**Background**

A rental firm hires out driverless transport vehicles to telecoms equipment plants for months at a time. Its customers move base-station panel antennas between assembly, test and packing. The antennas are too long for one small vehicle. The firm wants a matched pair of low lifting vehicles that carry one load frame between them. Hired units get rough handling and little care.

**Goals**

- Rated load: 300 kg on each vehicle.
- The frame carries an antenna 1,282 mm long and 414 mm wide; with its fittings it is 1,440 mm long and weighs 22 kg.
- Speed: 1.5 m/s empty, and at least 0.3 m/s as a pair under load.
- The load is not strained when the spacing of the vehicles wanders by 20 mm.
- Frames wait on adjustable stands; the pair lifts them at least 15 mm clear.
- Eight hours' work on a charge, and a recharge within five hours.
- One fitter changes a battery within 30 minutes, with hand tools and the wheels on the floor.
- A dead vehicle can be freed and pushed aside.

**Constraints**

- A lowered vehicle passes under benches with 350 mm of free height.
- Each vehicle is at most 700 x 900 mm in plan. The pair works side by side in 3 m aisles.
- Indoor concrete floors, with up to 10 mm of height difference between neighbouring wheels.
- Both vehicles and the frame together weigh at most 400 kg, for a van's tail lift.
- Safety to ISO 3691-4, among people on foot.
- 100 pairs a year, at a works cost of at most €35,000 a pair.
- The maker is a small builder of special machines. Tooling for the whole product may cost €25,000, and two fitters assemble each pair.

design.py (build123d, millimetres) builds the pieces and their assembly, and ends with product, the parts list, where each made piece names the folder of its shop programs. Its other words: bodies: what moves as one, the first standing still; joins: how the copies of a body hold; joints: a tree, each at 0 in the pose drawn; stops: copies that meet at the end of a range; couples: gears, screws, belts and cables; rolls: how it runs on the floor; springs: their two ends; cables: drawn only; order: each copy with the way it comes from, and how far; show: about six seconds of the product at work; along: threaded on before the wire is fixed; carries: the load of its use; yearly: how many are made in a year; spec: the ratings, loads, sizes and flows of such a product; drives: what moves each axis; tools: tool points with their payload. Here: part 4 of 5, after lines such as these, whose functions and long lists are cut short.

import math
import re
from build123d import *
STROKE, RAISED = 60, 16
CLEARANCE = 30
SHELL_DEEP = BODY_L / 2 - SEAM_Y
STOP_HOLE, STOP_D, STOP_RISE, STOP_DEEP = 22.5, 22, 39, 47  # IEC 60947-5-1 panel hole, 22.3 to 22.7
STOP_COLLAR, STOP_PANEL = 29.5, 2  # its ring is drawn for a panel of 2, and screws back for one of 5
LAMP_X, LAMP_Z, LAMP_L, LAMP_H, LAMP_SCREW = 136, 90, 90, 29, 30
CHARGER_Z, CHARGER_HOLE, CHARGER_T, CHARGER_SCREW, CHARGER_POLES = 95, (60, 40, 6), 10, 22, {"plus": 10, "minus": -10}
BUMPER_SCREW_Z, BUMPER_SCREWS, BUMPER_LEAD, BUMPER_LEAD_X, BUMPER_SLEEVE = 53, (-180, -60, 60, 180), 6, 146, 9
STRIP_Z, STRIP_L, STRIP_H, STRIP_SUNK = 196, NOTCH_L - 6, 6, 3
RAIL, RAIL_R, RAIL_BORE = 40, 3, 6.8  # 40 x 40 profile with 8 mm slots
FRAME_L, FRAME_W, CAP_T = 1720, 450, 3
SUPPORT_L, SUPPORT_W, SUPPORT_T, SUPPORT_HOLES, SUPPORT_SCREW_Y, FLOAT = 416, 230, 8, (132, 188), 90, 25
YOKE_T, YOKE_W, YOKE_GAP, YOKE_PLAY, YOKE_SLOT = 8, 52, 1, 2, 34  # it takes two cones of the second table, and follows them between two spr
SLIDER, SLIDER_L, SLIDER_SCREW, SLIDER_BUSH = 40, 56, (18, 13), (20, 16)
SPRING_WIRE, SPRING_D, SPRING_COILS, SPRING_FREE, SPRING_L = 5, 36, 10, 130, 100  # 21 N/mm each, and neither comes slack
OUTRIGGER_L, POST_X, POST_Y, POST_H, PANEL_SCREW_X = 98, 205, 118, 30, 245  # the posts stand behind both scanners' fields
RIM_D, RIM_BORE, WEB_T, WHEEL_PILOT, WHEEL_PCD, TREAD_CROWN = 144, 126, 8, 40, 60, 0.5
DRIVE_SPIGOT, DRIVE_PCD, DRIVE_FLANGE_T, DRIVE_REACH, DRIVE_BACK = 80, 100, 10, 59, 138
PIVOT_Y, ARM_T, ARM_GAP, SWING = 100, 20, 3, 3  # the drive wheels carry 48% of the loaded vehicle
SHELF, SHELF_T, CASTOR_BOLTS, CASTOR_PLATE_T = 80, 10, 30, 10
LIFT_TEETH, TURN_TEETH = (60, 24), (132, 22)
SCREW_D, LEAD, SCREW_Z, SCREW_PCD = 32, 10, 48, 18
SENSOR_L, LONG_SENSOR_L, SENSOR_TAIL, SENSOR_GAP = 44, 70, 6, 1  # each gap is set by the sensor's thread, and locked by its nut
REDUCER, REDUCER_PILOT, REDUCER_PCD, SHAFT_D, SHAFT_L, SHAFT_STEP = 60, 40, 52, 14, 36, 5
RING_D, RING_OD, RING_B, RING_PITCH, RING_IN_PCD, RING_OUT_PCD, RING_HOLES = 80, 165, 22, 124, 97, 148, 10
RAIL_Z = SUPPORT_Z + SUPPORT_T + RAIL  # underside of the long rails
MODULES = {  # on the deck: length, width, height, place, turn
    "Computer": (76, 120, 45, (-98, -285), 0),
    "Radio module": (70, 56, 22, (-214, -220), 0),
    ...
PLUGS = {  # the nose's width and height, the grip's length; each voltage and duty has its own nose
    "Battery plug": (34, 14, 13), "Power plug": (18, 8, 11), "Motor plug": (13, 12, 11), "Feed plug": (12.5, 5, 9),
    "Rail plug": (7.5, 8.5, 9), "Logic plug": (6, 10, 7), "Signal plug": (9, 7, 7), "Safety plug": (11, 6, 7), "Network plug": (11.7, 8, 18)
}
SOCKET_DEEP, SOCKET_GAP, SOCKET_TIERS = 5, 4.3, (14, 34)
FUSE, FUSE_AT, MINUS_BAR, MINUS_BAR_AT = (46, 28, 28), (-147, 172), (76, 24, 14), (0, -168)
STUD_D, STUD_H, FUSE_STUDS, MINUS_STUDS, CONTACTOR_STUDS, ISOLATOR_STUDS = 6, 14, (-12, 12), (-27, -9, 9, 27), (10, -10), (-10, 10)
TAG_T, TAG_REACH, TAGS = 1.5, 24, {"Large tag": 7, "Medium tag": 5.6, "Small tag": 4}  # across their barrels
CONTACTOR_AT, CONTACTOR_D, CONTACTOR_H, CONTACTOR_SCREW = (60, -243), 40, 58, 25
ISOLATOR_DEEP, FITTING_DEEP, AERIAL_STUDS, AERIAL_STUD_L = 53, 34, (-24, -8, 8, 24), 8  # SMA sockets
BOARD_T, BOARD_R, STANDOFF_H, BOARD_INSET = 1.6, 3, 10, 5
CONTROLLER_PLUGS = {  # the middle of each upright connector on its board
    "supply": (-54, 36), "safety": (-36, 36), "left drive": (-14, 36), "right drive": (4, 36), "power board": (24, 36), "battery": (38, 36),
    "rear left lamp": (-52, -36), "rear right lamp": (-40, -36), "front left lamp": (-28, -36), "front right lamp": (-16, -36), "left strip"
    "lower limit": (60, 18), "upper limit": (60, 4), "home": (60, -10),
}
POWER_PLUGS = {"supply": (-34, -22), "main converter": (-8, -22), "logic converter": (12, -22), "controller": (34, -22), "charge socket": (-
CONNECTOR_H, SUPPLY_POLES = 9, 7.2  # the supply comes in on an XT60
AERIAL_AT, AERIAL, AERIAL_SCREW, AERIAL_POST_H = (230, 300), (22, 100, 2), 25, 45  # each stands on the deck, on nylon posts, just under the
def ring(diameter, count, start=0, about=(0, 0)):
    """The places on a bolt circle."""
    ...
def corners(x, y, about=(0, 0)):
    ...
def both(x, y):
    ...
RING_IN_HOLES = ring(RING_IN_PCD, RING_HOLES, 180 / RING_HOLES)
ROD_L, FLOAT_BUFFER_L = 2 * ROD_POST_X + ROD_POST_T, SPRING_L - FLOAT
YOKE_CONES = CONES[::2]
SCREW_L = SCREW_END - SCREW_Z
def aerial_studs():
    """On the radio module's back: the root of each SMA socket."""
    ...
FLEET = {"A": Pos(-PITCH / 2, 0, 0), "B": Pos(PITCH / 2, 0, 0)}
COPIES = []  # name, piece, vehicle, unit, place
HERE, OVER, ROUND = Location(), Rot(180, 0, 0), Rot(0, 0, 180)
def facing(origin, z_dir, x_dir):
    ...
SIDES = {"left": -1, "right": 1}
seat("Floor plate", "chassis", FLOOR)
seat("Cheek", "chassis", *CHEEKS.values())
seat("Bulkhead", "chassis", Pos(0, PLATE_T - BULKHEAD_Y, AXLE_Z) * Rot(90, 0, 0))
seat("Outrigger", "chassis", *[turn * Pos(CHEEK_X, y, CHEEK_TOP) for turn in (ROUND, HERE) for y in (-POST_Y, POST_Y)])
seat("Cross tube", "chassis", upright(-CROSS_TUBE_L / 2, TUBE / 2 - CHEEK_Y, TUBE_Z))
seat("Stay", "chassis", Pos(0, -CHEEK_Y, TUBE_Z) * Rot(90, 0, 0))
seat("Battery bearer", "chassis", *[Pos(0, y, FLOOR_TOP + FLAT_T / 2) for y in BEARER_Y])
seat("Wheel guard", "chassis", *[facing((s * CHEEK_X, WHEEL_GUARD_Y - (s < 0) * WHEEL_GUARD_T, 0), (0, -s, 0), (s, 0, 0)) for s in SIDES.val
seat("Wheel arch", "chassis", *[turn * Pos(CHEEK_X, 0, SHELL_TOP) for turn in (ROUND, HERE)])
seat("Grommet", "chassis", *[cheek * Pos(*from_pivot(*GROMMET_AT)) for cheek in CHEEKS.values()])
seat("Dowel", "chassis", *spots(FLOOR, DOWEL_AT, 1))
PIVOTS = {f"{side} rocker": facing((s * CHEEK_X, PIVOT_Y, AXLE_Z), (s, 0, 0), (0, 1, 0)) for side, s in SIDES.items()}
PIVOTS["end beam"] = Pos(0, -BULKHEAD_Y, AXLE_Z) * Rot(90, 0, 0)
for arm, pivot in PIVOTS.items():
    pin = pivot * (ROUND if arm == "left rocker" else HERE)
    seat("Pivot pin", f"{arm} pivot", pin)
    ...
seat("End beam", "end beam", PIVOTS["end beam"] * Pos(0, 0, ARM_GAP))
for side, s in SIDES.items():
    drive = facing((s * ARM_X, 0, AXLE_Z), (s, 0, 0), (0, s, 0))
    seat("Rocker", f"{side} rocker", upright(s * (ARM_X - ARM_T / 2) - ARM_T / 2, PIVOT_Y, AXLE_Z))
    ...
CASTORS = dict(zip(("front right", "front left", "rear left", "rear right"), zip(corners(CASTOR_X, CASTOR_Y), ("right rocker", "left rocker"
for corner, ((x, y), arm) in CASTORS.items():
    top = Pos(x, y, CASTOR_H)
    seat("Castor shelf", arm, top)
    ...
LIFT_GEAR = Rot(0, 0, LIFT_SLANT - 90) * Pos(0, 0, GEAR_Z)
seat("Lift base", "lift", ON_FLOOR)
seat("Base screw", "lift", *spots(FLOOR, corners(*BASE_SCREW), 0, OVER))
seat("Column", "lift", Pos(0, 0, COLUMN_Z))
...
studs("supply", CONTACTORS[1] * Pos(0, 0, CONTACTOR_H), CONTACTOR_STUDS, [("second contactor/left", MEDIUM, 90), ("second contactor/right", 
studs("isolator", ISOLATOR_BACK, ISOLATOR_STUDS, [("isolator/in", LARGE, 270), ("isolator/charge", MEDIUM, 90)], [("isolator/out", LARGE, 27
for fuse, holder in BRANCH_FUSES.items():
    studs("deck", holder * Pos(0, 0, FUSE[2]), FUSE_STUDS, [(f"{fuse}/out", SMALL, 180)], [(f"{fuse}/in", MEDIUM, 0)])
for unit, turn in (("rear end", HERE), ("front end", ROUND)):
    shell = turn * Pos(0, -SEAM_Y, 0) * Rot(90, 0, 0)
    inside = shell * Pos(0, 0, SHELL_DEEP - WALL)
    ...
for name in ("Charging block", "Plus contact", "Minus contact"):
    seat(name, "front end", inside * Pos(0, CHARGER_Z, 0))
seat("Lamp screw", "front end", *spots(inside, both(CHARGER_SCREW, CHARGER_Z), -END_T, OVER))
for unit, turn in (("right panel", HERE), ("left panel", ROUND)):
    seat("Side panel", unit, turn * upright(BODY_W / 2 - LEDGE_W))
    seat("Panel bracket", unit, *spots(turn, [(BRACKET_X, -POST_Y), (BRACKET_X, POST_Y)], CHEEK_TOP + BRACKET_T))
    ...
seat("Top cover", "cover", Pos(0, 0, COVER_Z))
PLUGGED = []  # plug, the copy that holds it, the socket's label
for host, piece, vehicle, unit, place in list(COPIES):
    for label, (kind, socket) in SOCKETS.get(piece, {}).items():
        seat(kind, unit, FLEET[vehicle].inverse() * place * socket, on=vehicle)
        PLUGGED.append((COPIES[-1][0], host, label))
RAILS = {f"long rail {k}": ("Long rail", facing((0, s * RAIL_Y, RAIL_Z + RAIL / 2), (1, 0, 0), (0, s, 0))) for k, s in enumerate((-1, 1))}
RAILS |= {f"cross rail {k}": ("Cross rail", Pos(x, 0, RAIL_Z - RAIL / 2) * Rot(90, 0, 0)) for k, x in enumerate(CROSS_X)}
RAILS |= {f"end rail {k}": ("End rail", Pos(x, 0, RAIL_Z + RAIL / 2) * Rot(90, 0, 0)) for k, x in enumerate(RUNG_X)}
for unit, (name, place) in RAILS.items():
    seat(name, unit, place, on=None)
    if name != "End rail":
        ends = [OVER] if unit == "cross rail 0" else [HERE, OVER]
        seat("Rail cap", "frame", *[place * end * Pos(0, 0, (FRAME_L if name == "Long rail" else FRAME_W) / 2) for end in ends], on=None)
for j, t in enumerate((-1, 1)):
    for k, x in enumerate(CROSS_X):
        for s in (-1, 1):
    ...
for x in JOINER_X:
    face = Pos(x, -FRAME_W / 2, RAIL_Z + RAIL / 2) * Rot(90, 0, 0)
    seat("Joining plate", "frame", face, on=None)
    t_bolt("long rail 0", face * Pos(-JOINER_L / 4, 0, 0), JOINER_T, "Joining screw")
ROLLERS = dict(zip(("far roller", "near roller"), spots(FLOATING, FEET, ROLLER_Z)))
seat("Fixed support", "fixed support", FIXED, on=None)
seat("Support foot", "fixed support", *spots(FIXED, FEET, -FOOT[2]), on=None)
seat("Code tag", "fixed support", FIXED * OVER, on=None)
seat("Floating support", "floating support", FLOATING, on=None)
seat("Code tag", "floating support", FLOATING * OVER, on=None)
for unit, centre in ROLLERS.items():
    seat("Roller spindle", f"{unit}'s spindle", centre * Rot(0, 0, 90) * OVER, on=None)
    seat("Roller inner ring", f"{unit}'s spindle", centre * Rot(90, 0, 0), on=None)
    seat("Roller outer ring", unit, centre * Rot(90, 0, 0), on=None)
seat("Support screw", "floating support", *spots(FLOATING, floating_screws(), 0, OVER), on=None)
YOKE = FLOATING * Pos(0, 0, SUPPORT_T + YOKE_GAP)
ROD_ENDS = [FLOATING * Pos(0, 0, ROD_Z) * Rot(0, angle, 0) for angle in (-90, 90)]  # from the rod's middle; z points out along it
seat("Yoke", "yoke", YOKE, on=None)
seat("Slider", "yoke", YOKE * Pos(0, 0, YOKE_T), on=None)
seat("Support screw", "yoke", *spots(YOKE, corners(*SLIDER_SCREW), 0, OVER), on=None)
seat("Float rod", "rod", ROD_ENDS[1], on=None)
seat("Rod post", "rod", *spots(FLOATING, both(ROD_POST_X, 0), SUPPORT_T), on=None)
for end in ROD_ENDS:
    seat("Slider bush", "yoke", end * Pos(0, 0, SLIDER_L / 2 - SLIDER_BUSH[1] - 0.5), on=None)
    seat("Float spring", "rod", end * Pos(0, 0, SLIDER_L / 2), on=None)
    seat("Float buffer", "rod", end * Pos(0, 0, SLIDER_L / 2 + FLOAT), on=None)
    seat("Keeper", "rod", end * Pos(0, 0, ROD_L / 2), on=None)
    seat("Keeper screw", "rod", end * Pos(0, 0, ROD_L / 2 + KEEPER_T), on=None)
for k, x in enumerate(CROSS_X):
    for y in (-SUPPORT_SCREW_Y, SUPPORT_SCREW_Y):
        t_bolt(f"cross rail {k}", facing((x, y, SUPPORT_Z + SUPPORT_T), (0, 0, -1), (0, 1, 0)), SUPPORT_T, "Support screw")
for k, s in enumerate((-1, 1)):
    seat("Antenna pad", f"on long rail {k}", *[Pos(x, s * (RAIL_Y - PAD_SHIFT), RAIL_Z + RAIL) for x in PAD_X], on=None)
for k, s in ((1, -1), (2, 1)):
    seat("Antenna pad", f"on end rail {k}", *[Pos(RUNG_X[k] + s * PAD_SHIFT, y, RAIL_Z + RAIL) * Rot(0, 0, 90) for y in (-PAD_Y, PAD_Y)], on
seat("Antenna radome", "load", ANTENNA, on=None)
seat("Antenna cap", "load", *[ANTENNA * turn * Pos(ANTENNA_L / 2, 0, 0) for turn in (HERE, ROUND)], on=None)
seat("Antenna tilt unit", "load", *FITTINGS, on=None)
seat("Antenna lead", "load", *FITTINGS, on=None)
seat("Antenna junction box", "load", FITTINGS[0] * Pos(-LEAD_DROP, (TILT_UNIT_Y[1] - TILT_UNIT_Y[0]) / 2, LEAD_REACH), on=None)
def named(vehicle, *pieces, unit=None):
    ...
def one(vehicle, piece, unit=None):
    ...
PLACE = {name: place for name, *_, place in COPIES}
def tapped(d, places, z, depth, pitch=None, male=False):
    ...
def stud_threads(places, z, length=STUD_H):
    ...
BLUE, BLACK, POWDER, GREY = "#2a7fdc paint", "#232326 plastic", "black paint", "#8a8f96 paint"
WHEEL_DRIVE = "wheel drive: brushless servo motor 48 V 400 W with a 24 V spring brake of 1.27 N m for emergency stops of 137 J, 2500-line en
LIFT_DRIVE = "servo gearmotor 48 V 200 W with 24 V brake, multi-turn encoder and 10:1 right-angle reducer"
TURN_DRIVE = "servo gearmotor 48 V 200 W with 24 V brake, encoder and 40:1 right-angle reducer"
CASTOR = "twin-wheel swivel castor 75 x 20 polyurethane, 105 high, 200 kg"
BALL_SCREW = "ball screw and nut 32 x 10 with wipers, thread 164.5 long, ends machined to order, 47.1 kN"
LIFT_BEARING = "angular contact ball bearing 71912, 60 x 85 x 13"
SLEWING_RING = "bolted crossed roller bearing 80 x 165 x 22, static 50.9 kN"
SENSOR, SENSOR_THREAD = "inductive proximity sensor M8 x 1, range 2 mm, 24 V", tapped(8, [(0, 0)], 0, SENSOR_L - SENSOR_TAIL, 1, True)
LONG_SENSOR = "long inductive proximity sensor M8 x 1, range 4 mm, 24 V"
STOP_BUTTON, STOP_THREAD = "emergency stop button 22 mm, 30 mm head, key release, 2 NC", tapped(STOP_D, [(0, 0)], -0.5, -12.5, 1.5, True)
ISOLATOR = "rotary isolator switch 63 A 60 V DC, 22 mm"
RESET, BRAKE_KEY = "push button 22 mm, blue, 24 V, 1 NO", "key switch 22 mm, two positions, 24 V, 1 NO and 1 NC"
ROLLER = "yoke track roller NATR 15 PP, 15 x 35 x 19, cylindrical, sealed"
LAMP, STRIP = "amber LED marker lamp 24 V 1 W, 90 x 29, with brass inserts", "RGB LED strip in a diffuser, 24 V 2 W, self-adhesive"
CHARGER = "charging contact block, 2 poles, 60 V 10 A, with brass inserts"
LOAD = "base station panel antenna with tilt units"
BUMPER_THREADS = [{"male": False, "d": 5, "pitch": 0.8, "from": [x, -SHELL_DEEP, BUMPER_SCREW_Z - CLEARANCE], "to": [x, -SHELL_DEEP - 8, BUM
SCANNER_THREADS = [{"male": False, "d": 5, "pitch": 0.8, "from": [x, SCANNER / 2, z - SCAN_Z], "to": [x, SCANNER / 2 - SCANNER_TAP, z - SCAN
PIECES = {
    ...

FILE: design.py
    "Joining plate": {"folder": "joining_plate", "material": "mild steel S235", "finish": "#a8a595 zinc steel"},
    "Fixed support": {"folder": "fixed_support", "material": "mild steel S235", "finish": POWDER},
    "Floating support": {"folder": "floating_support", "material": "mild steel S235", "finish": POWDER},
    "Support foot": {"folder": "support_foot", "material": "mild steel S235", "finish": POWDER},
    "Roller spindle": {"folder": "roller_spindle", "material": "steel C45", "finish": "blackened steel"},
    "Yoke": {"folder": "yoke", "material": "mild steel S235", "finish": "blackened steel"},
    "Slider": {"folder": "slider", "material": "mild steel S235", "finish": "blackened steel"},
    "Rod post": {"folder": "rod_post", "material": "mild steel S235", "finish": "blackened steel"},
    "Float rod": {"folder": "float_rod", "material": "hardened shaft steel", "finish": "ground steel"},
    "Float spring": {"folder": "float_spring", "material": "spring steel", "finish": "blackened steel"},
    "Float buffer": {"folder": "float_buffer", "material": "TPU", "finish": "#d9a520 plastic"},
    "Antenna pad": {"folder": "antenna_pad", "material": "rubber NBR", "finish": "black rubber"},
    "Wheel drive case": {"bought": WHEEL_DRIVE, "material": "steel", "finish": "#30333a paint", "grams": 3300},
    "Wheel drive output": {"bought": WHEEL_DRIVE, "material": "steel", "finish": "bright steel", "grams": 800, "threads": tapped(8, ring(WHEEL_PCD, 6), DRIVE_REACH, -14)},
    "Lift motor": {"bought": LIFT_DRIVE, "material": "steel", "finish": "#30333a paint", "grams": 2900, "threads": tapped(5, ring(REDUCER_PCD, 4, 45), 0, -12)},
    "Lift motor shaft": {"bought": LIFT_DRIVE, "material": "steel", "finish": "bright steel", "grams": 100, "threads": tapped(5, [(0, 0)], SHAFT_L, -12)},
    "Turn motor": {"bought": TURN_DRIVE, "material": "steel", "finish": "#30333a paint", "grams": 3100, "threads": tapped(5, ring(REDUCER_PCD, 4, 45), 0, -12)},
    "Turn motor shaft": {"bought": TURN_DRIVE, "material": "steel", "finish": "bright steel", "grams": 100, "threads": tapped(5, [(0, 0)], SHAFT_L, -12)},
    "Castor plate": {"bought": CASTOR, "material": "steel", "finish": "zinc steel", "grams": 620},
    "Castor fork": {"bought": CASTOR, "material": "steel", "finish": "zinc steel", "grams": 430},
    "Castor wheels": {"bought": CASTOR, "material": "polyurethane", "finish": "#8c2f26 plastic", "grams": 550},
    "Pivot bush": {"bought": "flanged composite bush 25 x 28 x 11.5, flange 35", "material": "steel", "finish": "tin-plated steel", "grams": 14.7},
    "Thrust washer": {"bought": "composite thrust washer 25 x 42 x 1.5", "material": "steel", "finish": "tin-plated steel", "grams": 10},
    "Shim pack": {"bought": "pack of shim rings DIN 988 25 x 35, of 0.1, 0.3 and 1 mm", "material": "steel", "finish": "bright steel", "grams": 9.2},
    "Ball screw": {"bought": BALL_SCREW, "material": "bearing steel", "finish": "bright steel", "grams": 950, "threads": tapped(5, ring(SCREW_PCD, 4, 45), 0, -12) + tapped(8, [(0, 0)], -SCREW_L, 17)},

    "Ball nut": {"bought": BALL_SCREW, "material": "bearing steel", "finish": "grey steel", "grams": 935},
    "Lift bearing outer ring": {"bought": LIFT_BEARING, "material": "bearing steel", "finish": "ground steel", "grams": 95},
    "Lift bearing inner ring": {"bought": LIFT_BEARING, "material": "bearing steel", "finish": "ground steel", "grams": 95},
    "Bearing washer": {"bought": "shim ring DIN 988 60 x 75 x 1", "material": "steel", "finish": "bright steel", "grams": 12.5},
    "Lower guide bush": {"bought": "sintered bronze bush 25 x 30 x 25, oil-soaked", "material": "sintered bronze", "finish": "bronze", "grams": 35.6},
    "Upper guide bush": {"bought": "sintered bronze bush 25 x 32 x 25, oil-soaked", "material": "sintered bronze", "finish": "bronze", "grams": 51.7},
    "Slider bush": {"bought": "sintered bronze bush 16 x 20 x 16, oil-soaked", "material": "sintered bronze", "finish": "bronze", "grams": 11.7},
    "Roller inner ring": {"bought": ROLLER, "material": "bearing steel", "finish": "blackened steel", "grams": 35},
    "Roller outer ring": {"bought": ROLLER, "material": "bearing steel", "finish": "blackened steel", "grams": 70},
    "Slewing outer ring": {"bought": SLEWING_RING, "material": "bearing steel", "finish": "ground steel", "grams": 1479},
    "Slewing inner ring": {"bought": SLEWING_RING, "material": "bearing steel", "finish": "ground steel", "grams": 1121, "threads": tapped(5, RING_IN_HOLES, 0, RING_B)},
    "Key": {"bought": "parallel key DIN6885 A 5 x 5 x 25, steel C45", "material": "steel C45", "finish": "bright steel", "grams": 4.7},
    "Lower limit sensor": {"bought": LONG_SENSOR, "material": "brass", "finish": "nickel", "grams": 20, "threads": tapped(8, [(0, 0)], 0, LONG_SENSOR_L - SENSOR_TAIL, 1, True)},
    "Upper limit sensor": {"bought": SENSOR, "material": "brass", "finish": "nickel", "grams": 14, "threads": SENSOR_THREAD},
    "Home sensor": {"bought": SENSOR, "material": "brass", "finish": "nickel", "grams": 14, "threads": SENSOR_THREAD},
    "Battery": {"bought": "LiFePO4 battery pack 48 V 30 Ah, steel case, with protection board (BMS) and thermistor", "material": "steel", "finish": "#2b4f7c paint", "grams": 16000},
    "Contactor": {"bought": "sealed DC contactor 100 A with a mirror contact, 24 V 3 W suppressed coil", "material": "pa6", "finish": "black plastic", "grams": 190, "threads": stud_threads(CONTACTOR_STUDS, CONTACTOR_H)},
    "Precharge resistor": {"bought": "ceramic precharge resistor 220 ohm 15 W with two M6 ring tags", "material": "ceramic", "finish": "white plastic", "grams": 16},
    "Fuse holder": {"bought": "bolt-down fuse holder with 60 A 58 V fuse", "material": "pa6", "finish": "black plastic", "grams": 60, "threads": stud_threads(FUSE_STUDS, FUSE[2])},
    "Branch fuse holder": {"bought": "bolt-down fuse holder with 15 A 58 V fuse", "material": "pa6", "finish": "black plastic", "grams": 60, "threads": stud_threads(FUSE_STUDS, FUSE[2])},
    "Minus bar": {"bought": "bus bar with four M6 studs on an insulating base, 100 A", "material": "pa6", "finish": "black plastic", "grams": 90, "threads": stud_threads(MINUS_STUDS, MINUS_BAR[2])},
    "Servo drive": {"bought": "dual servo drive 48 V, 2 x 15 A, 45 A peak, CAN, two-channel safe stop 1 and safe torque off, brake leads passed through from its safety socket", "material": "aluminium", "finish": "dark grey paint", "grams": 450},
    "Computer": {"bought": "fanless computer 12 V 25 W", "material": "aluminium", "finish": "dark grey paint", "grams": 620},
    "Radio module": {"bought": "5G radio module 12 V 6 W", "material": "aluminium", "finish": "aluminium", "grams": 140},
    "Ethernet switch": {"bought": "Ethernet switch, 4 ports, 12 V 2 W", "material": "steel", "finish": "dark grey paint", "grams": 190},
    "Safety controller": {"bought": "two-channel safety controller 24 V 6 W with two safe speed inputs, field switching, timed stop, four two-pole brake outputs and CAN", "material": "pa6", "finish": "yellow plastic", "grams": 340},
    "Safety radio": {"bought": "two-way safety radio for a paired stop and speed limit, PL d, 50 ms, built-in aerial, 24 V 2 W", "material": "pa6", "finish": "yellow plastic", "grams": 110},
    "Main converter": {"bought": "DC-DC converter 48 V to 24 V 8 A", "material": "aluminium", "finish": "aluminium", "grams": 330},
    "Logic converter": {"bought": "DC-DC converter 48 V to 12 V 5 A", "material": "aluminium", "finish": "aluminium", "grams": 130},
    "Speaker": {"bought": "voice speaker module 24 V 3 W", "material": "ABS", "finish": "black plastic", "grams": 90},
    "Camera": {"bought": "wide-angle camera 12 V 2 W", "material": "aluminium", "finish": "black paint", "grams": 70},
    "Scanner": {"bought": "safety laser scanner PL d, 80 x 80 x 86, 270 degrees, 16 switched protective fields to 3 m, two safe outputs, 24 V 4 W", "material": "aluminium", "finish": "black paint", "grams": 600, "threads": SCANNER_THREADS},
    "Code reader": {"bought": "wide-angle code reader with ring light, 20 to 100 mm, USB 5 V 2 W", "material": "aluminium", "finish": "black paint", "grams": 70},
    "Code tag": {"bought": "self-adhesive aluminium tag 100 x 50 with a field of position codes", "material": "aluminium", "finish": "aluminium", "grams": 7},
    "Aerial": {"bought": "flat 5G aerial 100 x 22 with two screw holes and an SMA lead", "material": "FR4", "finish": "black plastic", "grams": 6},
    "Stop button body": {"bought": STOP_BUTTON, "material": "pa6", "finish": "black plastic", "grams": 14, "threads": STOP_THREAD},
    "Stop button head": {"bought": STOP_BUTTON, "material": "pa6", "finish": "red plastic", "grams": 9},
    "Stop button nut": {"bought": STOP_BUTTON, "material": "pa6", "finish": "grey plastic", "grams": 4, "threads": tapped(STOP_D, [(0, 0)], -STOP_PANEL, -6, 1.5)},
    "Stop button contacts": {"bought": STOP_BUTTON, "material": "pa6", "finish": "grey plastic", "grams": 28},
    "Isolator body": {"bought": ISOLATOR, "material": "pa6", "finish": "black plastic", "grams": 14, "threads": STOP_THREAD},
    "Isolator knob": {"bought": ISOLATOR, "material": "pa6", "finish": "black plastic", "grams": 14},
    "Isolator nut": {"bought": ISOLATOR, "material": "pa6", "finish": "grey plastic", "grams": 4, "threads": tapped(STOP_D, [(0, 0)], -STOP_PANEL, -6, 1.5)},
    "Isolator contacts": {"bought": ISOLATOR, "material": "pa6", "finish": "grey plastic", "grams": 110, "threads": stud_threads(ISOLATOR_STUDS, -ISOLATOR_DEEP, -STUD_H)},
    "Reset button body": {"bought": RESET, "material": "pa6", "finish": "black plastic", "grams": 18, "threads": STOP_THREAD},
    "Reset button cap": {"bought": RESET, "material": "pa6", "finish": "blue plastic", "grams": 2},
    "Brake key body": {"bought": BRAKE_KEY, "material": "pa6", "finish": "black plastic", "grams": 24, "threads": STOP_THREAD},
    "Brake key cylinder": {"bought": BRAKE_KEY, "material": "brass", "finish": "nickel", "grams": 14},
    "Charge socket": {"bought": "keyed charging socket 22 mm, 2 poles, 60 V 10 A, with 2 NC pilot contacts that the plug opens", "material": "pa6", "finish": "black plastic", "grams": 22, "threads": STOP_THREAD},
    "Panel nut": {"bought": "plastic lock nut M22 x 1.5", "material": "pa6", "finish": "grey plastic", "grams": 4, "threads": tapped(STOP_D, [(0, 0)], -STOP_PANEL, -6, 1.5)},
    "Lamp body": {"bought": LAMP, "material": "ABS", "finish": "black plastic", "grams": 18, "threads": tapped(4, both(LAMP_SCREW, 0), 0, 6)},
    "Lamp lens": {"bought": LAMP, "material": "PC", "finish": "#d9822b plastic", "grams": 5},
    "Blue light strip": {"bought": STRIP, "material": "silicone", "finish": "#cfe6ff plastic", "grams": 8},
    "Green light strip": {"bought": STRIP, "material": "silicone", "finish": "#4dffa0 plastic", "grams": 8},
    "Bumper": {"bought": "pressure-sensing safety edge 30 x 13 on an aluminium carrier, bent to order", "material": "aluminium", "finish": "#1c1c1e plastic", "grams": 420, "threads": BUMPER_THREADS},
    "Charging block": {"bought": CHARGER, "material": "pa6", "finish": "black plastic", "grams": 30, "threads": tapped(4, both(CHARGER_SCREW, 0), 0, 6)},
    "Plus contact": {"bought": CHARGER, "material": "copper", "finish": "copper", "grams": 16},
    "Minus contact": {"bought": CHARGER, "material": "copper", "finish": "copper", "grams": 16},
    "Battery plug": {"bought": "keyed and latching battery plug, 2 poles, 60 V 80 A", "material": "pa6", "finish": "#2f5fb0 plastic", "grams": 22},
    "Power plug": {"bought": "keyed and latching supply plug, 2 poles, 60 V 60 A", "material": "pa6", "finish": "#d8b020 plastic", "grams": 7},
    "Motor plug": {"bought": "keyed and latching motor plug, 3 poles of 30 A and 2 of 2 A, 60 V", "material": "pa6", "finish": "#e07b1a plastic", "grams": 6},
    "Feed plug": {"bought": "keyed and latching plug for 48 V, 2 poles, 10 A", "material": "pa6", "finish": "red plastic", "grams": 2},
    "Rail plug": {"bought": "keyed and latching plug for 24 V, 2 poles, 10 A", "material": "pa6", "finish": "white plastic", "grams": 2},
    "Logic plug": {"bought": "keyed and latching plug for 12 V, 2 poles, 5 A", "material": "pa6", "finish": "black plastic", "grams": 2},
    "Signal plug": {"bought": "keyed and latching signal plug, up to 8 poles, 30 V 3 A", "material": "pa6", "finish": "#3f9b4f plastic", "grams": 2},
    "Safety plug": {"bought": "keyed and latching plug for safety signals, 12 poles, 30 V 1.5 A", "material": "pa6", "finish": "yellow plastic", "grams": 2},
    "Network plug": {"bought": "RJ45 plug with a boot", "material": "PC", "finish": "blue plastic", "grams": 3},
    "Large tag": {"bought": "crimp ring tag M6 for 10 mm2", "material": "copper", "finish": "tin", "grams": 4},
    "Medium tag": {"bought": "crimp ring tag M6 for 6 mm2", "material": "copper", "finish": "tin", "grams": 2.5},
    "Small tag": {"bought": "crimp ring tag M6 for 1.5 mm2", "material": "copper", "finish": "tin", "grams": 1.5},
    "Stud nut": {"bought": "serrated flange nut M6, class 8, zinc plated, DIN 6923", "material": "steel", "finish": "zinc steel", "grams": 3.8, "threads": tapped(STUD_D, [(0, 0)], 0, 6)},
    "Grommet": {"bought": "rubber grommet for a 40 mm hole, 40 x 32, 8 mm panel", "material": "rubber", "finish": "black rubber", "grams": 9, "flexible": True},
    "Cover post": {"bought": "male-female hexagon standoff M6 x 30 + 10, 10 across flats, brass", "material": "brass", "finish": "brass", "grams": 21.7, "threads": tapped(6, [(0, 0)], POST_H, -12) + tapped(6, [(0, 0)], -1.5, -8.5, male=True)},
    "Board standoff": {"bought": "male-female hexagon standoff M3 x 10 + 6, 5.5 across flats, brass", "material": "brass", "finish": "brass", "grams": 2.2, "threads": tapped(3, [(0, 0)], STANDOFF_H, -6) + tapped(3, [(0, 0)], -0.75, -5.25, male=True)},
    "Aerial post": {"bought": "male-female hexagon standoff M4 x 45 + 6, 7 across flats, nylon", "material": "pa6", "finish": "white plastic", "grams": 2.1, "threads": tapped(4, [(0, 0)], AERIAL_POST_H, -8) + tapped(4, [(0, 0)], -1.05, -4.95, male=True)},
    "Sensor nut": {"bought": "ISO4035 M8x1"},
    "Castor nut": {"bought": "ISO7040 M8"},
    "Clinch nut": {"bought": "CLINCH M5"},
    "Set screw": {"bought": "ISO4026 M4x8"},
    "Dowel": {"bought": "ISO2338 8x16"},
    "Corner bracket": {"bought": "die-cast corner bracket 40 x 40 for slot 8 profile", "material": "aluminium", "finish": "aluminium", "grams": 52},
    "Hammer nut": {"bought": "hammer nut for profile 40, slot 8, M6, steel", "material": "mild steel", "finish": "zinc steel", "grams": 4.6, "threads": tapped(6, [(0, 0)], 2.2, -7.2)},
    "Rail cap": {"bought": "end cap 40 x 40 for slot 8 profile", "material": "pa6", "finish": "black plastic", "grams": 6},
    "Antenna radome": {"bought": LOAD, "material": "glass fibre", "finish": "#e6e4e0 plastic", "grams": 20000, "prop": True},
    "Antenna cap": {"bought": LOAD, "material": "ASA", "finish": "#bdbdc2 plastic", "grams": 450, "prop": True},
    "Antenna tilt unit": {"bought": LOAD, "material": "aluminium", "finish": "aluminium", "grams": 200, "prop": True},
    "Antenna lead": {"bought": LOAD, "material": "PVC", "finish": "black plastic", "grams": 40, "prop": True},
    "Antenna junction box": {"bought": LOAD, "material": "aluminium", "finish": "#7d8489 paint", "grams": 600, "prop": True},
    "Pin screw": {"bought": "ISO10642 M6x12"},
    "Keeper screw": {"bought": "ISO4762 M8x20"},
    "Buffer screw": {"bought": "ISO4762 M8x35"},
    "Wheel drive screw": {"bought": "ISO4762 M8x25"},
    "Wheel screw": {"bought": "ISO4762 M8x20"},
    "Castor screw": {"bought": "ISO4762 M8x30"},
    "Base screw": {"bought": "ISO10642 M8x16"},
    "Column screw": {"bought": "ISO10642 M6x25"},
    "Gearbox screw": {"bought": "ISO4762 M5x20"},
    "Stop block screw": {"bought": "ISO4762 M8x25"},
    "Lift motor screw": {"bought": "ISO10642 M5x20"},
    "Ball nut screw": {"bought": "ISO4762 M8x20"},
    "Ball screw end screw": {"bought": "shoulder screw 6 x 10, M5, ISO 7379, 12.9", "material": "alloy steel 12.9", "finish": "blackened steel", "grams": 5.9, "threads": tapped(5, [(0, 0)], -2.4, -7.1, male=True)},
    "Stop washer screw": {"bought": "ISO10642 M8x20"},
    "Guide screw": {"bought": "ISO4762 M12x30"},
    "Skirt screw": {"bought": "ISO7380 M4x10"},
    "Turn motor screw": {"bought": "ISO4762 M5x16"},
    "Inner ring screw": {"bought": "ISO4762 M5x20"},
    "Outer ring screw": {"bought": "ISO4762 M5x25"},
    "Load plate screw": {"bought": "ISO10642 M8x25"},
    "Cone screw": {"bought": "ISO10642 M8x20"},
    "Pinion screw": {"bought": "ISO10642 M5x16"},
    "Tray screw": {"bought": "ISO7380 M6x12"},
    "Battery screw": {"bought": "ISO4762 M5x10"},
    "Module screw": {"bought": "ISO4762 M4x8"},
    "Board screw": {"bought": "ISO4762 M3x6"},
    "Scanner screw": {"bought": "ISO4762 M5x10"},
    "Aerial screw": {"bought": "ISO7380 M4x8"},
    "Deck screw": {"bought": "ISO7380 M6x12"},
    "Panel screw": {"bought": "ISO7380 M6x12"},
    "End screw": {"bought": "ISO4762 M6x10"},
    "Shell screw": {"bought": "ISO7380 M4x8", "finish": "blackened steel"},
    "Lamp screw": {"bought": "ISO7380 M4x8"},
    "Bumper screw": {"bought": "ISO4762 M5x12"},
    "Cover screw": {"bought": "ISO7380 M4x10"},
    "Frame screw": {"bought": "ISO4762 M6x16"},
    "Rail screw": {"bought": "ISO4762 M8x45", "finish": "blackened steel"},
    "Joining screw": {"bought": "ISO7380 M6x14"},
    "Support screw": {"bought": "ISO10642 M6x16"},
}


# ================================================================ motion
def body(v, unit):
    moving = [*PIVOTS, "left wheel", "right wheel", "lift gear", "lift pinion", "platform", "turn pinion"]
    if v is None:
        return unit if unit in (*ROLLERS, "yoke") else "carrier"
    if unit == "table":
        return "carrier" if v == "A" else "table B"
    return f"{unit if unit in moving or unit.endswith((' swivel', ' castor')) else 'chassis'} {v}"


def point(place):
    return [round(c, 3) for c in place.position]


def way(place, sign=1):
    return [round(sign * c, 6) for c in place.z_axis.direction]


def joints(v):
    def hinge(name, on, place, axis, **more):
        return {"name": f"{name} {v}", "type": "hinge", "on": body(v, on), "moves": body(v, name), "at": point(place), "axis": axis, **more}

    centre, up = point(FLEET[v] * SLEWING), [0, 0, 1 if v == "A" else -1]
    link = lambda low, high: dict(zip(("on", "moves"), (body(v, low), body(v, high))[:: up[2]]))
    main = [
        {"name": f"lift {v}", "type": "slide", **link("chassis", "platform"), "at": centre, "axis": up, "range": [-RAISED, STROKE - RAISED]},
        {"name": f"turntable {v}", "type": "hinge", **link("platform", "table"), "at": centre, "axis": up, "range": [-180, 180]},  # it turns without end
    ]
    return [
        *main[:: up[2]],
        hinge("lift gear", "chassis", FLEET[v] * LIFT_GEAR, [0, 0, 1]),
        hinge("lift pinion", "chassis", PLACE[one(v, "Lift pinion")], [0, 0, 1]),
        hinge("turn pinion", "platform", PLACE[one(v, "Turn pinion")], [0, 0, 1]),
        *[hinge(arm, "chassis", FLEET[v] * pivot * Pos(0, 0, ARM_GAP + ARM_T / 2), way(pivot), range=[-SWING, SWING], holds_by="load") for arm, pivot in PIVOTS.items()],
        *[hinge(f"{side} wheel", f"{side} rocker", PLACE[one(v, "Tyre", f"{side} wheel")], [1, 0, 0]) for side in SIDES],
        *[hinge(f"{corner} swivel", arm, PLACE[one(v, "Castor fork", f"{corner} swivel")] * Pos(0, 0, -20), [0, 0, 1]) for corner, (_, arm) in CASTORS.items()],
        *[hinge(f"{corner} castor", f"{corner} swivel", PLACE[one(v, "Castor wheels", f"{corner} castor")], [1, 0, 0]) for corner in CASTORS],
    ]


def carrier_joints():
    """The floating support rolls on B's table, whose cones push the yoke against its springs, 43 N/mm. The code reader there measures
    how far, and B steers on that: travelling in line, it leans on the springs for its share of the load. A stop on the brakes alone
    passes 390 N at rated load, which is 9 mm, and 20 in the first swing."""
    rollers = [{"name": name, "type": "hinge", "on": "carrier", "moves": name, "at": point(centre), "axis": [0, 1, 0]} for name, centre in ROLLERS.items()]
    return [
        *rollers,
        {"name": "float", "type": "slide", "on": "carrier", "moves": "yoke", "at": point(ROD_ENDS[0]), "axis": [1, 0, 0], "range": [-FLOAT, FLOAT]},
        {"name": "cone play", "type": "slide", "on": "yoke", "moves": "table B", "at": point(YOKE * Pos(*YOKE_CONES[0], YOKE_T / 2)), "axis": [1, 0, 0], "range": [-YOKE_PLAY, YOKE_PLAY], "lifts_off": True, "holds_by": "load"},
    ]


def carrier_stops():
    buffers = [{"joint": "float", "at": at, "between": [one(None, "Slider"), buffer]} for at, buffer in zip((-FLOAT, FLOAT), named(None, "Float buffer"))]
    return buffers + [{"joint": "cone play", "at": at, "between": [one("B", "Cone"), one(None, "Yoke")]} for at in (-YOKE_PLAY, YOKE_PLAY)]


def carrier_springs():
    seats = lambda end: {"from": ["yoke", point(end * Pos(0, 0, SLIDER_L / 2))], "to": ["carrier", point(end * Pos(0, 0, SLIDER_L / 2 + SPRING_L))]}
    return [{"copy": spring, **seats(end)} for spring, end in zip(named(None, "Float spring"), ROD_ENDS)]


def carrier_couples():
    return [{"follows": name, "drive": "float", "between": [one(None, "Roller outer ring", name), runway], "friction": True} for name, runway in zip(ROLLERS, named("B", "Runway"))]


def stops(v):
    arms = [{"joint": f"{arm} {v}", "at": at, "between": [named(v, "Rocker", "End beam", unit=arm)[0], one(v, "Buffer", f"{arm} pivot")]} for arm in PIVOTS for at in (-SWING, SWING)]
    return [
        {"joint": f"lift {v}", "at": -RAISED, "between": [one(v, "Lift plate"), one(v, "Stop block")]},
        {"joint": f"lift {v}", "at": STROKE - RAISED, "between": [one(v, "Stop washer"), one(v, "Ball nut")]},
        *arms,
    ]


def couples(v):
    return [
        {"follows": f"lift gear {v}", "drive": f"lift {v}", "ratio": -360 / LEAD, "between": [one(v, "Ball nut"), one(v, "Ball screw")], "unit": True},
        {"follows": f"lift pinion {v}", "drive": f"lift gear {v}", "ratio": -LIFT_TEETH[0] / LIFT_TEETH[1], "between": [one(v, "Lift pinion"), one(v, "Lift gear")]},
        {"follows": f"turn pinion {v}", "drive": f"turntable {v}", "ratio": -TURN_TEETH[0] / TURN_TEETH[1], "between": [one(v, "Turn pinion"), one(v, "Turn gear")]},
    ]


def drives(v):
    # Travel ramps are 0.5 m/s2 and a protective stop 1.5: at rated load 12 and 25 N m a wheel, and a friction of 0.14 and 0.29.
    # A loaded vehicle stays on all six wheels up to 0.4 g
    # wheel: 1.27 N m x 16 x 0.9; lift: 0.64 N m x 10 x 2.5 x 0.85 on a 10 mm lead at 0.9; turntable: 0.64 N m x 40 x 6 x 0.85
    wheels = [{"joint": f"{side} wheel {v}", "by": [one(v, "Wheel drive case", f"{side} rocker"), one(v, "Wheel drive output", f"{side} wheel")], "rated": 18, "peak": 50, "speed": 1074, "brake": True} for side in SIDES]
    return [
        *wheels,
        {"joint": f"lift {v}", "by": [one(v, "Lift motor"), one(v, "Lift motor shaft")], "rated": 7500, "peak": 15000, "speed": 20, "brake": True},
        {"joint": f"turntable {v}", "by": [one(v, "Turn motor"), one(v, "Turn motor shaft")], "rated": 130, "peak": 260, "speed": 75, "brake": True},
    ]


# ================================================================ joins
def joins(v):
    every = lambda many, to, how, unit=None: [[name, one(v, to, unit), how] for name in named(v, many, unit=unit)]
    pairs = lambda first, second, how: [[a, b, how] for a, b in zip(named(v, *first), named(v, *second))]
    cheeks, arches = named(v, "Cheek"), named(v, "Wheel arch")
    return [
        # the welds are MIG fillets; every screw in metal is set with medium thread locker
        *[j for piece in ("Cheek", "Bulkhead", "Battery bearer") for j in every(piece, "Floor plate", "weld")],
        *[[name, side[k // 2], "weld"] for side in (cheeks, arches) for k, name in enumerate(named(v, "Outrigger"))],
        *pairs(["Wheel guard"], ["Cheek"], "weld"),
        *every("Cheek", "Cross tube", "weld"), *every("Stay", "Cross tube", "weld"), *every("Stay", "Bulkhead", "weld"),
        *[j for arm in PIVOTS for piece, how in (("Castor shelf", "weld"), ("Pivot bush", "press")) for j in every(piece, "End beam" if arm == "end beam" else "Rocker", how, arm)],
        *every("Dowel", "Floor plate", "press"), *every("Clinch nut", "Battery tray", "press"),
        *pairs(["Tyre"], ["Wheel hub"], "overmould"),
        *every("Lift bearing inner ring", "Lift gear", "press"),
        *pairs(["Lower guide bush"], ["Guide post"], "press"), *pairs(["Upper guide bush"], ["Guide post"], "press"),
        *[[plug, host, "press"] for plug, host, _ in PLUGGED if host in named(v)],  # each is pushed home and held by its own latch
        *[j for piece in ("Load mat", "Runway", "Pane") for j in every(piece, "Load plate", "glue")],
        *every("Light bar", "Top cover", "glue"), *every("Strip rail", "Deck", "glue"),
        *pairs(["Blue light strip", "Green light strip"], ["Strip rail"], "glue"),
        *[j for side in SIDES for j in every("Panel bracket", "Side panel", "glue", f"{side} panel")],
        *pairs(["Fascia"], ["Rear shell", "Front shell"], "glue"),
    ]


def carrier_joins():
    capped = [one(None, name, unit) for unit, (name, _) in RAILS.items() if name != "End rail" for _ in range(1 if unit == "cross rail 0" else 2)]
    pads = named(None, "Antenna pad")
    return [
        *[[cap, rail, "press"] for cap, rail in zip(named(None, "Rail cap"), capped)],
        *[[pad, one(None, name, unit), "glue"] for unit, (name, _) in RAILS.items() for pad in named(None, unit=f"on {unit}")],
        *[[tag, support, "glue"] for tag, support in zip(named(None, "Code tag"), named(None, "Fixed support", "Floating support"))],
        *[j for foot, runway in zip(named(None, "Support foot"), named("A", "Runway")) for j in ([foot, one(None, "Fixed support"), "weld"], [foot, runway, "rests"])],
        *[[name, one(None, seat_in), "press"] for piece, seat_in in (("Slider bush", "Slider"), ("Float buffer", "Float rod")) for name in named(None, piece)],
        *[[one(None, "Antenna radome"), pad, "rests"] for pad in pads],
    ]


# ================================================================ order of assembly
ABOVE, BELOW, AHEAD, BEHIND = [0, 0, 1], [0, 0, -1], [0, 1, 0], [0, -1, 0]


def step(names, come, travel=400):
    return {"put": names, "from": come, "travel": travel}


def along_axis(names, travel=60, sign=1):
    """Steps that bring copies in along their own z axes."""
    ways = {}
    for name in names:
        ways.setdefault(tuple(way(PLACE[name], sign)), []).append(name)
    return [step(group, list(come), travel) for come, group in ways.items()]


def built(name, steps, come, travel=400):
    return [{"group": name, "steps": steps}, step([f"@{name}"], come, travel)]


def vehicle_order(v):
    of = lambda *pieces, unit=None: named(v, *pieces, unit=unit)
    fit = lambda *pieces, unit=None, travel=60, sign=1: [s for piece in pieces for s in along_axis(of(piece, unit=unit), travel, sign)]
    drop = lambda *pieces, unit=None, come=ABOVE: [step(of(piece, unit=unit), come) for piece in pieces]
    start = lambda piece, unit=None: {"put": of(piece, unit=unit)}

    def plugs(*pieces, unit=None, then=(0, 0, 300)):
        """Each plug comes to the mouth of its socket and is pushed home."""
        return [{"put": [plug], "path": [way(PLACE[plug], SOCKET_DEEP + 1), list(then)]} for plug, host, _ in PLUGGED if host in of(*pieces, unit=unit)]

    def arm(name):
        out, held = way(PIVOTS[name]), f"{name} pivot"
        steps = [start("End beam" if name == "end beam" else "Rocker", name), *drop("Castor shelf", unit=name, come=BELOW), *fit("Pivot bush", unit=name)]
        if name != "end beam":
            wheel = name.replace("rocker", "wheel")
            steps += [step(of("Wheel drive case", unit=name) + of("Wheel drive output", unit=wheel), out), *fit("Wheel drive screw", unit=name)]
            tyre = {"put": of("Tyre", unit=wheel), "in_place": "poured"}  # it is moulded onto the hub
            steps += [*built(f"{wheel} {v}", [start("Wheel hub", wheel), tyre], out), *fit("Wheel screw", unit=wheel)]
        for plate, (corner, (_, carrier)) in zip(of("Castor plate"), CASTORS.items()):
            if carrier == name:
                steps.append(step([plate, *of(unit=f"{corner} swivel"), *of(unit=f"{corner} castor")], BELOW))
        nuts = of("Castor nut", unit=name)
        steps += fit("Castor screw", unit=name) + [{"put": nuts[k::4], "path": [[0, 0, -10.5], [x, 0, 0]]} for k, (x, _) in enumerate(corners(CASTOR_BOLTS, CASTOR_BOLTS))]
        return [*fit("Thrust washer", unit=held), *built(f"{name} {v}", steps, out, 300), *fit("Shim pack", "Keeper", "Keeper screw", "Buffer", "Buffer post", "Buffer screw", unit=held)]

    def pinion_steps(axis):
        unit = f"{axis.lower()} pinion"
        key = one(v, "Key", unit)
        return [
            step(of(f"{axis} motor", f"{axis} motor shaft"), BELOW), *fit(f"{axis} motor screw"), *plugs(f"{axis} motor", then=(0, -300, 0)),
            {"put": [key], "path": [way(PLACE[key], 4), [0, 0, 80]]},
            *drop(f"{axis} pinion", "Pinion washer", unit=unit), *fit("Pinion screw", unit=unit),
        ]

    def terminals_of(unit):
        """The tags go on from the lowest up, and then the nuts."""
        return [s for name in of(*TAGS, unit=unit) for s in along_axis([name], 20)] + fit("Stud nut", unit=unit, travel=20)

    def fitting(unit):
        return [step(of(*PANEL_FITTINGS[unit]), AHEAD, 60), *fit("Panel nut", unit=unit, travel=35, sign=-1)]

    def switch(unit):
        kind, grip = SWITCHES[unit]
        out = way(PLACE[one(v, "Button guard", unit)])
        return [*fit("Button guard", unit=unit), step(of(f"{kind} body", f"{kind} {grip}", unit=unit), out, 80), *fit(f"{kind} nut", f"{kind} contacts", unit=unit, travel=20, sign=-1)]

    def end(unit, shell, out):
        steps = [start("End frame", unit), step(of(shell), out), *fit("Shell screw", unit=unit), *drop("Fascia", "Bumper", unit=unit, come=out), *fit("Bumper screw", unit=unit)]
        steps += [step(list(lamp), out) for lamp in zip(of("Lamp body", unit=unit), of("Lamp lens", unit=unit))]
        steps += [step(of("Charging block", "Plus contact", "Minus contact"), out)] * (unit == "front end") + fit("Lamp screw", unit=unit) + plugs("Lamp body", unit=unit, then=[-150 * c for c in out])
        return [*built(f"{unit} {v}", steps, out), *fit("End screw", unit=unit, travel=160)]

    bearings = [step(list(rings), ABOVE) for rings in zip(of("Lift bearing outer ring"), of("Lift bearing inner ring"))]
    gearbox = [start("Gearbox plate"), *drop("Stop block"), *fit("Stop block screw"), *pinion_steps("Lift"), *fit("Lower limit sensor", "Sensor nut", unit="gearbox", travel=80)]
    column = [
        start("Column"), *bearings, *built(f"gearbox {v}", gearbox, ABOVE), *fit("Gearbox screw"), *drop("Lift gear"), *drop("Bearing washer", "Round nut", come=BELOW), *fit("Set screw", travel=90),
        step(of("Ball nut", "Ball screw"), ABOVE), *fit("Ball nut screw"), *fit("Stop washer", "Stop washer screw", travel=80), *fit("Upper limit sensor"), *fit("Sensor nut", unit="lift"),
    ]
    slewing = [start("Turn gear"), step(of("Slewing outer ring", "Slewing inner ring"), BELOW), *fit("Outer ring screw")]
    platform = [start("Lift plate"), *pinion_steps("Turn"), *fit("Home sensor", "Sensor nut", unit="platform"), *built(f"slewing ring {v}", slewing, ABOVE), *fit("Inner ring screw")]
    platform += [*drop("Guide shaft", come=BELOW), *fit("Guide screw")]  # finger-tight; they are tightened once the shafts stand in their bushes
    reader = [*fit("Board standoff", unit="platform"), *built(f"reader {v}", [start("Code reader"), *plugs("Code reader", then=(0, 0, -50))], ABOVE), *fit("Board screw", unit="platform")]
    lift = [
        start("Lift base"), *drop("Guide post", "Lower guide bush", "Upper guide bush"), *built(f"column {v}", column, ABOVE), *fit("Column screw"),
        *built(f"platform {v}", platform, ABOVE), *fit("Ball screw end screw"), *reader, *drop("Skirt"), *fit("Skirt screw"),
    ]
    deck = [
        start("Deck"), *[step([name], come, 120) for name, come in zip(of("Scanner"), (AHEAD, BEHIND))], *fit("Scanner screw"), *plugs("Scanner"),
        *[s for unit in SWITCHES for s in switch(unit)], *terminals_of("isolator"), *[s for unit in PANEL_FITTINGS for s in fitting(unit)],
        *drop(*MODULES, "Branch fuse holder"), *fit("Module screw", unit="deck"), *terminals_of("deck"), *plugs(*MODULES),
        *fit("Board standoff", unit="deck", travel=20), *drop("Controller board", "Power board"), *fit("Board screw", unit="deck", travel=20),
        *fit("Aerial post", "Aerial", "Aerial screw"), *[step([s], [round(c) for c in PLACE[s].x_axis.direction], 40) for s in of("Strip rail", "Blue light strip", "Green light strip")],
    ]
    cover = [start("Top cover"), *drop("Light bar", come=BELOW)]
    return [
        start("Floor plate"), *drop("Cheek", "Bulkhead", "Battery bearer", "Cross tube", "Stay", "Outrigger", "Wheel guard", "Wheel arch"),
        *drop("Dowel"), *fit("Pivot pin", sign=-1), *fit("Pin screw"), *fit("Grommet", travel=30),
        *drop("Contactor", "Fuse holder", "Minus bar"), *fit("Module screw", unit="supply"), *drop("Precharge resistor"), *terminals_of("supply"),
        *fit("Servo drive"), *[s for side, x in SIDES.items() for s in fit("Module screw", unit=f"{side} drive") + plugs("Servo drive", unit=f"{side} drive", then=(200 * x, 0, 0))],
        *[s for name in PIVOTS for s in arm(name)], *plugs("Wheel drive case"),
        *built(f"lift {v}", lift, ABOVE), *fit("Base screw"),
        *built(f"tray {v}", [start("Battery tray"), *fit("Clinch nut")], AHEAD), *fit("Tray screw"), *drop("Battery", come=AHEAD), *fit("Battery screw"), *plugs("Battery"),
        *end("rear end", "Rear shell", BEHIND), *end("front end", "Front shell", AHEAD),
        *drop("Cover post"), *built(f"deck {v}", deck, ABOVE), *fit("Deck screw"),
        *[s for side, x in SIDES.items() for s in built(f"{side} panel {v}", [start("Side panel", f"{side} panel"), *drop("Panel bracket", unit=f"{side} panel", come=[-x, 0, 0])], [x, 0, 0], 150)],
        *fit("Panel screw"),
        *built(f"cover {v}", cover, ABOVE), *fit("Cover screw"),
        *built(f"load plate {v}", [start("Load plate"), *drop("Load mat", "Runway", "Pane", "Cone"), *fit("Cone screw")], ABOVE), *fit("Load plate screw"),
    ]


def carrier_order():
    of = lambda *pieces, unit=None: named(None, *pieces, unit=unit)
    steps = []
    for unit in ("long rail 0", "cross rail 0", "cross rail 1", "cross rail 2", "cross rail 3", "long rail 1", "end rail 0", "end rail 3"):
        name, place = RAILS[unit]
        loaded = [{"put": of(name, unit=unit)}, step(of("Hammer nut", unit=unit), way(place), FRAME_L)]
        steps += built(unit, loaded, BELOW if name == "Cross rail" else ABOVE) if steps else loaded
    steps += [step(of(unit="end rail 1") + of(unit="end rail 2"), ABOVE), *along_axis(of("Rail screw"))]
    steps += along_axis(of("Corner bracket")) + [{"put": s["put"], "path": [[(RAIL if upper else 18) * c for c in s["from"]], [0, 0, 100 if upper else -100]]} for upper in (False, True) for s in along_axis([n for n in of("Frame screw") if (PLACE[n].position.Z > RAIL_Z) == upper])]
    steps += [s for piece in ("Joining plate", "Joining screw", "Rail cap", "Antenna pad") for s in along_axis(of(piece))]
    fixed = [{"put": of("Fixed support")}, step(of("Support foot", "Code tag", unit="fixed support"), BELOW)]
    floating = [{"put": of("Floating support")}, step(of("Code tag", unit="floating support"), BELOW)]
    for unit in ROLLERS:
        spindle, inner = of(unit=f"{unit}'s spindle")
        floating += built(f"{unit} on its spindle", [{"put": [spindle]}, step([inner, *of(unit=unit)], AHEAD, 60)], ABOVE)
    bolts, yoke_bolts = of("Support screw", unit="floating support"), of("Support screw", unit="yoke")
    rod = [{"put": of("Slider")}, *along_axis(of("Slider bush")), step(of("Yoke"), BELOW), *along_axis(yoke_bolts), *along_axis(of("Float rod"), ROD_L)]
    rod += along_axis(of("Float buffer"), ROD_L / 2) + along_axis(of("Float spring"), ROD_L / 2)
    rod += [step([post], way(end), 60) for post, end in zip(of("Rod post"), ROD_ENDS)]  # a clamp draws them up against the springs
    rod += along_axis(of("Keeper")) + along_axis(of("Keeper screw"))
    steps += [*built("fixed support", fixed, BELOW), *built("floating support", floating + built("sprung yoke", rod, ABOVE) + along_axis(bolts), BELOW)]
    return steps + along_axis([name for name in of("Support screw") if name not in bolts + yoke_bolts])

# ================================================================ cables
def terminals():
    """Where the leads of one vehicle end: the unit, and a place whose z points along the lead."""
    copies = {name: (piece, unit, FLEET["A"].inverse() * place) for name, piece, on, unit, place in COPIES if on == "A"}
    ends = dict(TAGGED)

    def on(piece, labels, *places):
        each = [(unit, place * at) for name, unit, place in copies.values() if name == piece for at in places]
        ends.update(zip(labels, each))

    for plug, host, label in PLUGGED:
        if plug in copies:
            (kind, unit, place), piece = copies[plug], copies[host][0]
            end, side = "front" if place.position.Y > 0 else "rear", "right" if place.position.X > 0 else "left"
            name = {"Servo drive": unit, "Wheel drive case": f"{side} wheel", "Scanner": f"{end} scanner", "Lamp body": f"{end} {side} lamp"}.get(piece, piece.lower())
            poles = {"plus": -1, "minus": 1} if label == "power" else {label: 0}
            ends.update({f"{name}/{pole}": (unit, place * Pos(s * PLUGS[kind][0] / 4, 0, PLUGS[kind][2])) for pole, s in poles.items()})
    on("Contactor", ["first contactor/coil", "second contactor/coil"], facing((CONTACTOR_D / 2, 0, 36), (1, 0, 0), (0, 1, 0)))
    for unit, (piece, *_) in PANEL_FITTINGS.items():
        on(piece, [unit], Pos(0, 0, -FITTING_DEEP) * OVER)
    on("Charge socket", ["charge socket/pilot"], Pos(7, 0, -FITTING_DEEP) * OVER)
    on("Stop button contacts", ["rear stop", "front stop"], Pos(0, 0, -STOP_DEEP) * OVER)
    on("Bumper", ["rear edge", "front edge"], Pos(BUMPER_LEAD_X, BUMPER_SLEEVE - SHELL_DEEP, BUMPER_SCREW_Z - CLEARANCE) * Rot(-90, 0, 0))
    on("Charging block", ["charging contacts"], OVER)
    on("Blue light strip", ["right strip", "left strip"], Pos(STRIP_SUNK / 2, 0, STRIP_L / 2))
    on("Lower limit sensor", ["lower limit"], Pos(0, 0, LONG_SENSOR_L))
    on("Upper limit sensor", ["upper limit"], Pos(0, 0, SENSOR_L))
    on("Home sensor", ["home"], Pos(0, 0, SENSOR_L))
    on("Radio module", [f"radio module/{k}" for k in range(1, 5)], *[Pos(*at) * Rot(90, 0, 0) * Pos(0, 0, AERIAL_STUD_L) for at in aerial_studs()])
    on("Aerial", [f"aerial {k}" for k in range(1, 5)], OVER)
    for name, plugs in (("Controller board", CONTROLLER_PLUGS), ("Power board", POWER_PLUGS)):
        on(name, [f"{name.lower()}/{label}" for label in plugs], *[Pos(x, y, BOARD_T + CONNECTOR_H) for x, y in plugs.values()])
    unit, supply = ends["power board/supply"]
    ends.update({f"power board/{pole}": (unit, supply * Pos(s * SUPPLY_POLES / 2, 0, 0)) for pole, s in (("minus", -1), ("plus", 1))})
    return ends


TERMINALS = terminals()


def cable(v, d, colour, start, end, route):
    """Each word of the route is a straight run to that coordinate; an axis without a number goes to the far end's.
    The bends have a radius of three diameters. Beyond | the cable is tied to the far end's body. ~ is the bottom of a hanging loop,
    which is free from the foot of one leg to the foot of the other, and sinks and rises by half the lift's travel."""
    (first, here), (last, there) = TERMINALS[start], TERMINALS[end]
    points, units, loose = [here.position], [first], []
    for word in route.split():
        to = dict(zip("xyz", points[-1]))
        for axis, number in re.findall(r"([xyz])(-?\d*)", word):
            to[axis] = int(number) if number else dict(zip("xyz", there.position))[axis]
        loose += [len(points) - 1] * word.startswith("~")
        units.append(last if word[0] in "|~" else units[-1])
        points.append(Vector(*to.values()))
    points[-1], units[-1] = there.position, last
    ways = [(b - a).normalized() for a, b in zip(points, points[1:])]
    through = [(first, points[0], ways[0])]
    for k in range(1, len(ways)):
        lead = 3 * d * math.tan(math.radians(ways[k - 1].get_angle(ways[k])) / 2)
        through += [(units[k], points[k] - ways[k - 1] * lead, ways[k - 1])] * (k - 1 not in loose)
        through += [(units[k], points[k] + ways[k] * lead, ways[k])] * (k not in loose)
    through.append((last, points[-1], ways[-1]))
    apart = [a for a, b in zip(through, through[1:]) if a is through[0] or (a[1] - b[1]).length > 1] + through[-1:]
    return {"d": d, "finish": f"{colour} rubber", "through": [[body(v, unit), point(FLEET[v] * Pos(at)), [round(c, 4) for c in along]] for unit, at, along in apart]}


HARNESS = [  # diameter, colour, from, to, route
    # 48 V
    (7, "red", "battery/plus", "fuse/in", "x-162 z172 y113 z118 xz102 z y"),
    (7, "red", "fuse/out", "isolator/in", "y232 z114 y188 z156 x-127z176 z y x"),
    (7, "red", "isolator/out", "first contactor/in", "x-124 y180 z168 x-172 y-190 x-118 y z x"),
    (7, "red", "first contactor/out", "second contactor/in", "x"),
    (7, "black", "battery/minus", "minus bar/battery", "x-152 y111 x-164y97 y-39 z x-80 y x"),
    (5, "red", "second contactor/left", "left drive/plus", "x-44 x-56y-221 x-118 z144 x-188 y x-238 z x"),
    (5, "red", "second contactor/right", "right drive/plus", "y-185 z166 x130 x158y x232 z140 x244z128 z x"),
    (5, "black", "minus bar/left", "left drive/minus", "y-220 x-49 z151 x-189 y x-239 z x"),
    (5, "black", "minus bar/right", "right drive/minus", "x73 y-220 z145 x189 y x245 z x"),
    (5, "red", "isolator/branch", "branch fuse/in", "x y254 y246z y"),
    (4, "red", "branch fuse/out", "power board/plus", "y148 x-140 x-134z228 x-116 y174 xy196 y z"),
    (4, "black", "minus bar/board", "power board/minus", "y-204 z132 x-94 x-110y-188 x-162 y-78 y-54z156 y94 y118z180 y164 z210 x z234 y z"),
    (5, "red", "isolator/charge", "charge fuse/in", "x-208 x-220y284 x y260 y242z y"),
    (4, "red", "charge fuse/out", "power board/pack", "y148 x-218 x-208z234 x-116 y x z"),
    (5, "black", "charging contacts", "power board/charger", "y366 z117 y374z127 z155 x-50 x-58y378 x-122 y172 z235 y254 x-100 x-90y x z"),
    (5, "black", "charge socket", "power board/charge socket", "y316 x-110 x-122z206 x-148 z238 y x z"),
    (4, "black", "main converter/in", "power board/main converter", "x197 y24 y34z201 y x-5 z231 x z"),
    (4, "black", "logic converter/in", "power board/logic converter", "x-195 y-22 y-12z199 y202 x-123 x-111y190 x z229 y z"),
    # motors with their brakes, and encoders
    (7, "orange", "left wheel/motor", "left drive/wheel motor", "z160 |y-61z134 x-186 y-95 y-105z138 y x-244 z x"),
    (5, "green", "left wheel/encoder", "left drive/wheel encoder", "z143 |y-63z124 x-186 y-99 z x-234 y x"),
    (7, "orange", "right wheel/motor", "right drive/wheel motor", "z160 |y-61z134 x174 x210y-97 x250 z y x"),
    (5, "green", "right wheel/encoder", "right drive/wheel encoder", "z143 |y-61z122 x184 y-99 x238 y-135 z y x"),
    (7, "orange", "turn motor/motor", "left drive/axis motor", "z80 ~x-130y-228 z150 x-185 z122 y-216z100 z x-245 y x"),
    (5, "green", "turn motor/encoder", "left drive/axis encoder", "z78 ~y-224 z134 x-174 z x-234 y x"),
    (7, "orange", "lift motor/motor", "right drive/axis motor", "z166 x182 x202y-136 x234 z132 x246z118 z98 yz90 z x"),
    (5, "green", "lift motor/encoder", "right drive/axis encoder", "z166 x166 x174y x184 x192z160 x214 z136 x234z116 z x"),
    # stop circuit
    (4, "yellow", "rear stop", "safety controller/rear stop", "y-196 y-188z214 y-178 x-196y-158 y196 x8 x24z x36 x46y186 x76 y204 xy212 y"),
    (4, "yellow", "front stop", "safety controller/front stop", "y272 z244 x y302 z210 y288 y284z y"),
    (3, "yellow", "rear edge", "safety controller/rear edge", "y-368 z90 y-246 x166y-226 y-34 z124 y184 x z y"),
    (3, "yellow", "front edge", "safety controller/front edge", "y368 z160 x-122 y192 z194 x40 x56z x y"),
    (4, "yellow", "rear scanner/safety", "safety controller/rear scanner", "y-200 z198 x138 y-148 x192 y178 x z222 y198 y206z y"),
    (4, "yellow", "front scanner/safety", "safety controller/front scanner", "y272 x78 y302 z230 xz224 z210 y288 y284z y"),
    (4, "yellow", "safety radio/safety", "safety controller/radio", "x-196 y172 x-146 x-122y196 x0 x8y192 x30 x50z x68 y208 xy214 y"),
    (3, "yellow", "reset", "safety controller/reset", "y328 y318z y298 xy294 y"),
    (3, "yellow", "release", "safety controller/release", "y312 y298z204 y x60 x80y302 x88 x94z x y"),
    (3, "yellow", "charge socket/pilot", "safety controller/charge socket", "y320 y304z y280 x56 x76y300 x y"),
    (4, "yellow", "left wheel/speed", "safety controller/left speed", "z135 x-100 |y68 z184 y190 x54 x80z x y"),
    (4, "yellow", "right wheel/speed", "safety controller/right speed", "z135 x100 |y68 z184 y154 y180z y192 xy206 y"),
    (4, "yellow", "left drive/safety", "safety controller/left drive", "x-244 z142 y-94 x-182 y144 z204 y202 x-142 x-132z214 x40 x50y192 x66 x82z x100 y208 xy214 y"),
    (4, "yellow", "right drive/safety", "safety controller/right drive", "x230 z142 x182 y144 z204 y196 x162 x136z x114 y210 xy216 y"),
    (4, "yellow", "safety controller/controller", "controller board/safety", "y212 y196z214 y178 x194 y-124 x184y-134 y-170 x120 x104z229 x y z"),
    (3, "yellow", "first contactor/coil", "safety controller/first contactor", "y-214 z128 x164 y192 z172 x z y"),
    (3, "yellow", "second contactor/coil", "safety controller/second contactor", "y-180 z160 x166 y188 x z y"),
    # 24 V and signals
    (5, "black", "main converter/out", "controller board/supply", "x197 y-30 y-40z201 y-176 x149 y-222 x z233 y z"),
    (5, "grey", "left drive/bus", "controller board/left drive", "x-234 z138 x-214 x-206y-148 x-182 z168 x-166z184 z230 y-194 x72 x82z238 x y-216 y-224z232 y z"),
    (5, "grey", "right drive/bus", "controller board/right drive", "x234 z138 x182 y-190 z170 x z232 y z"),
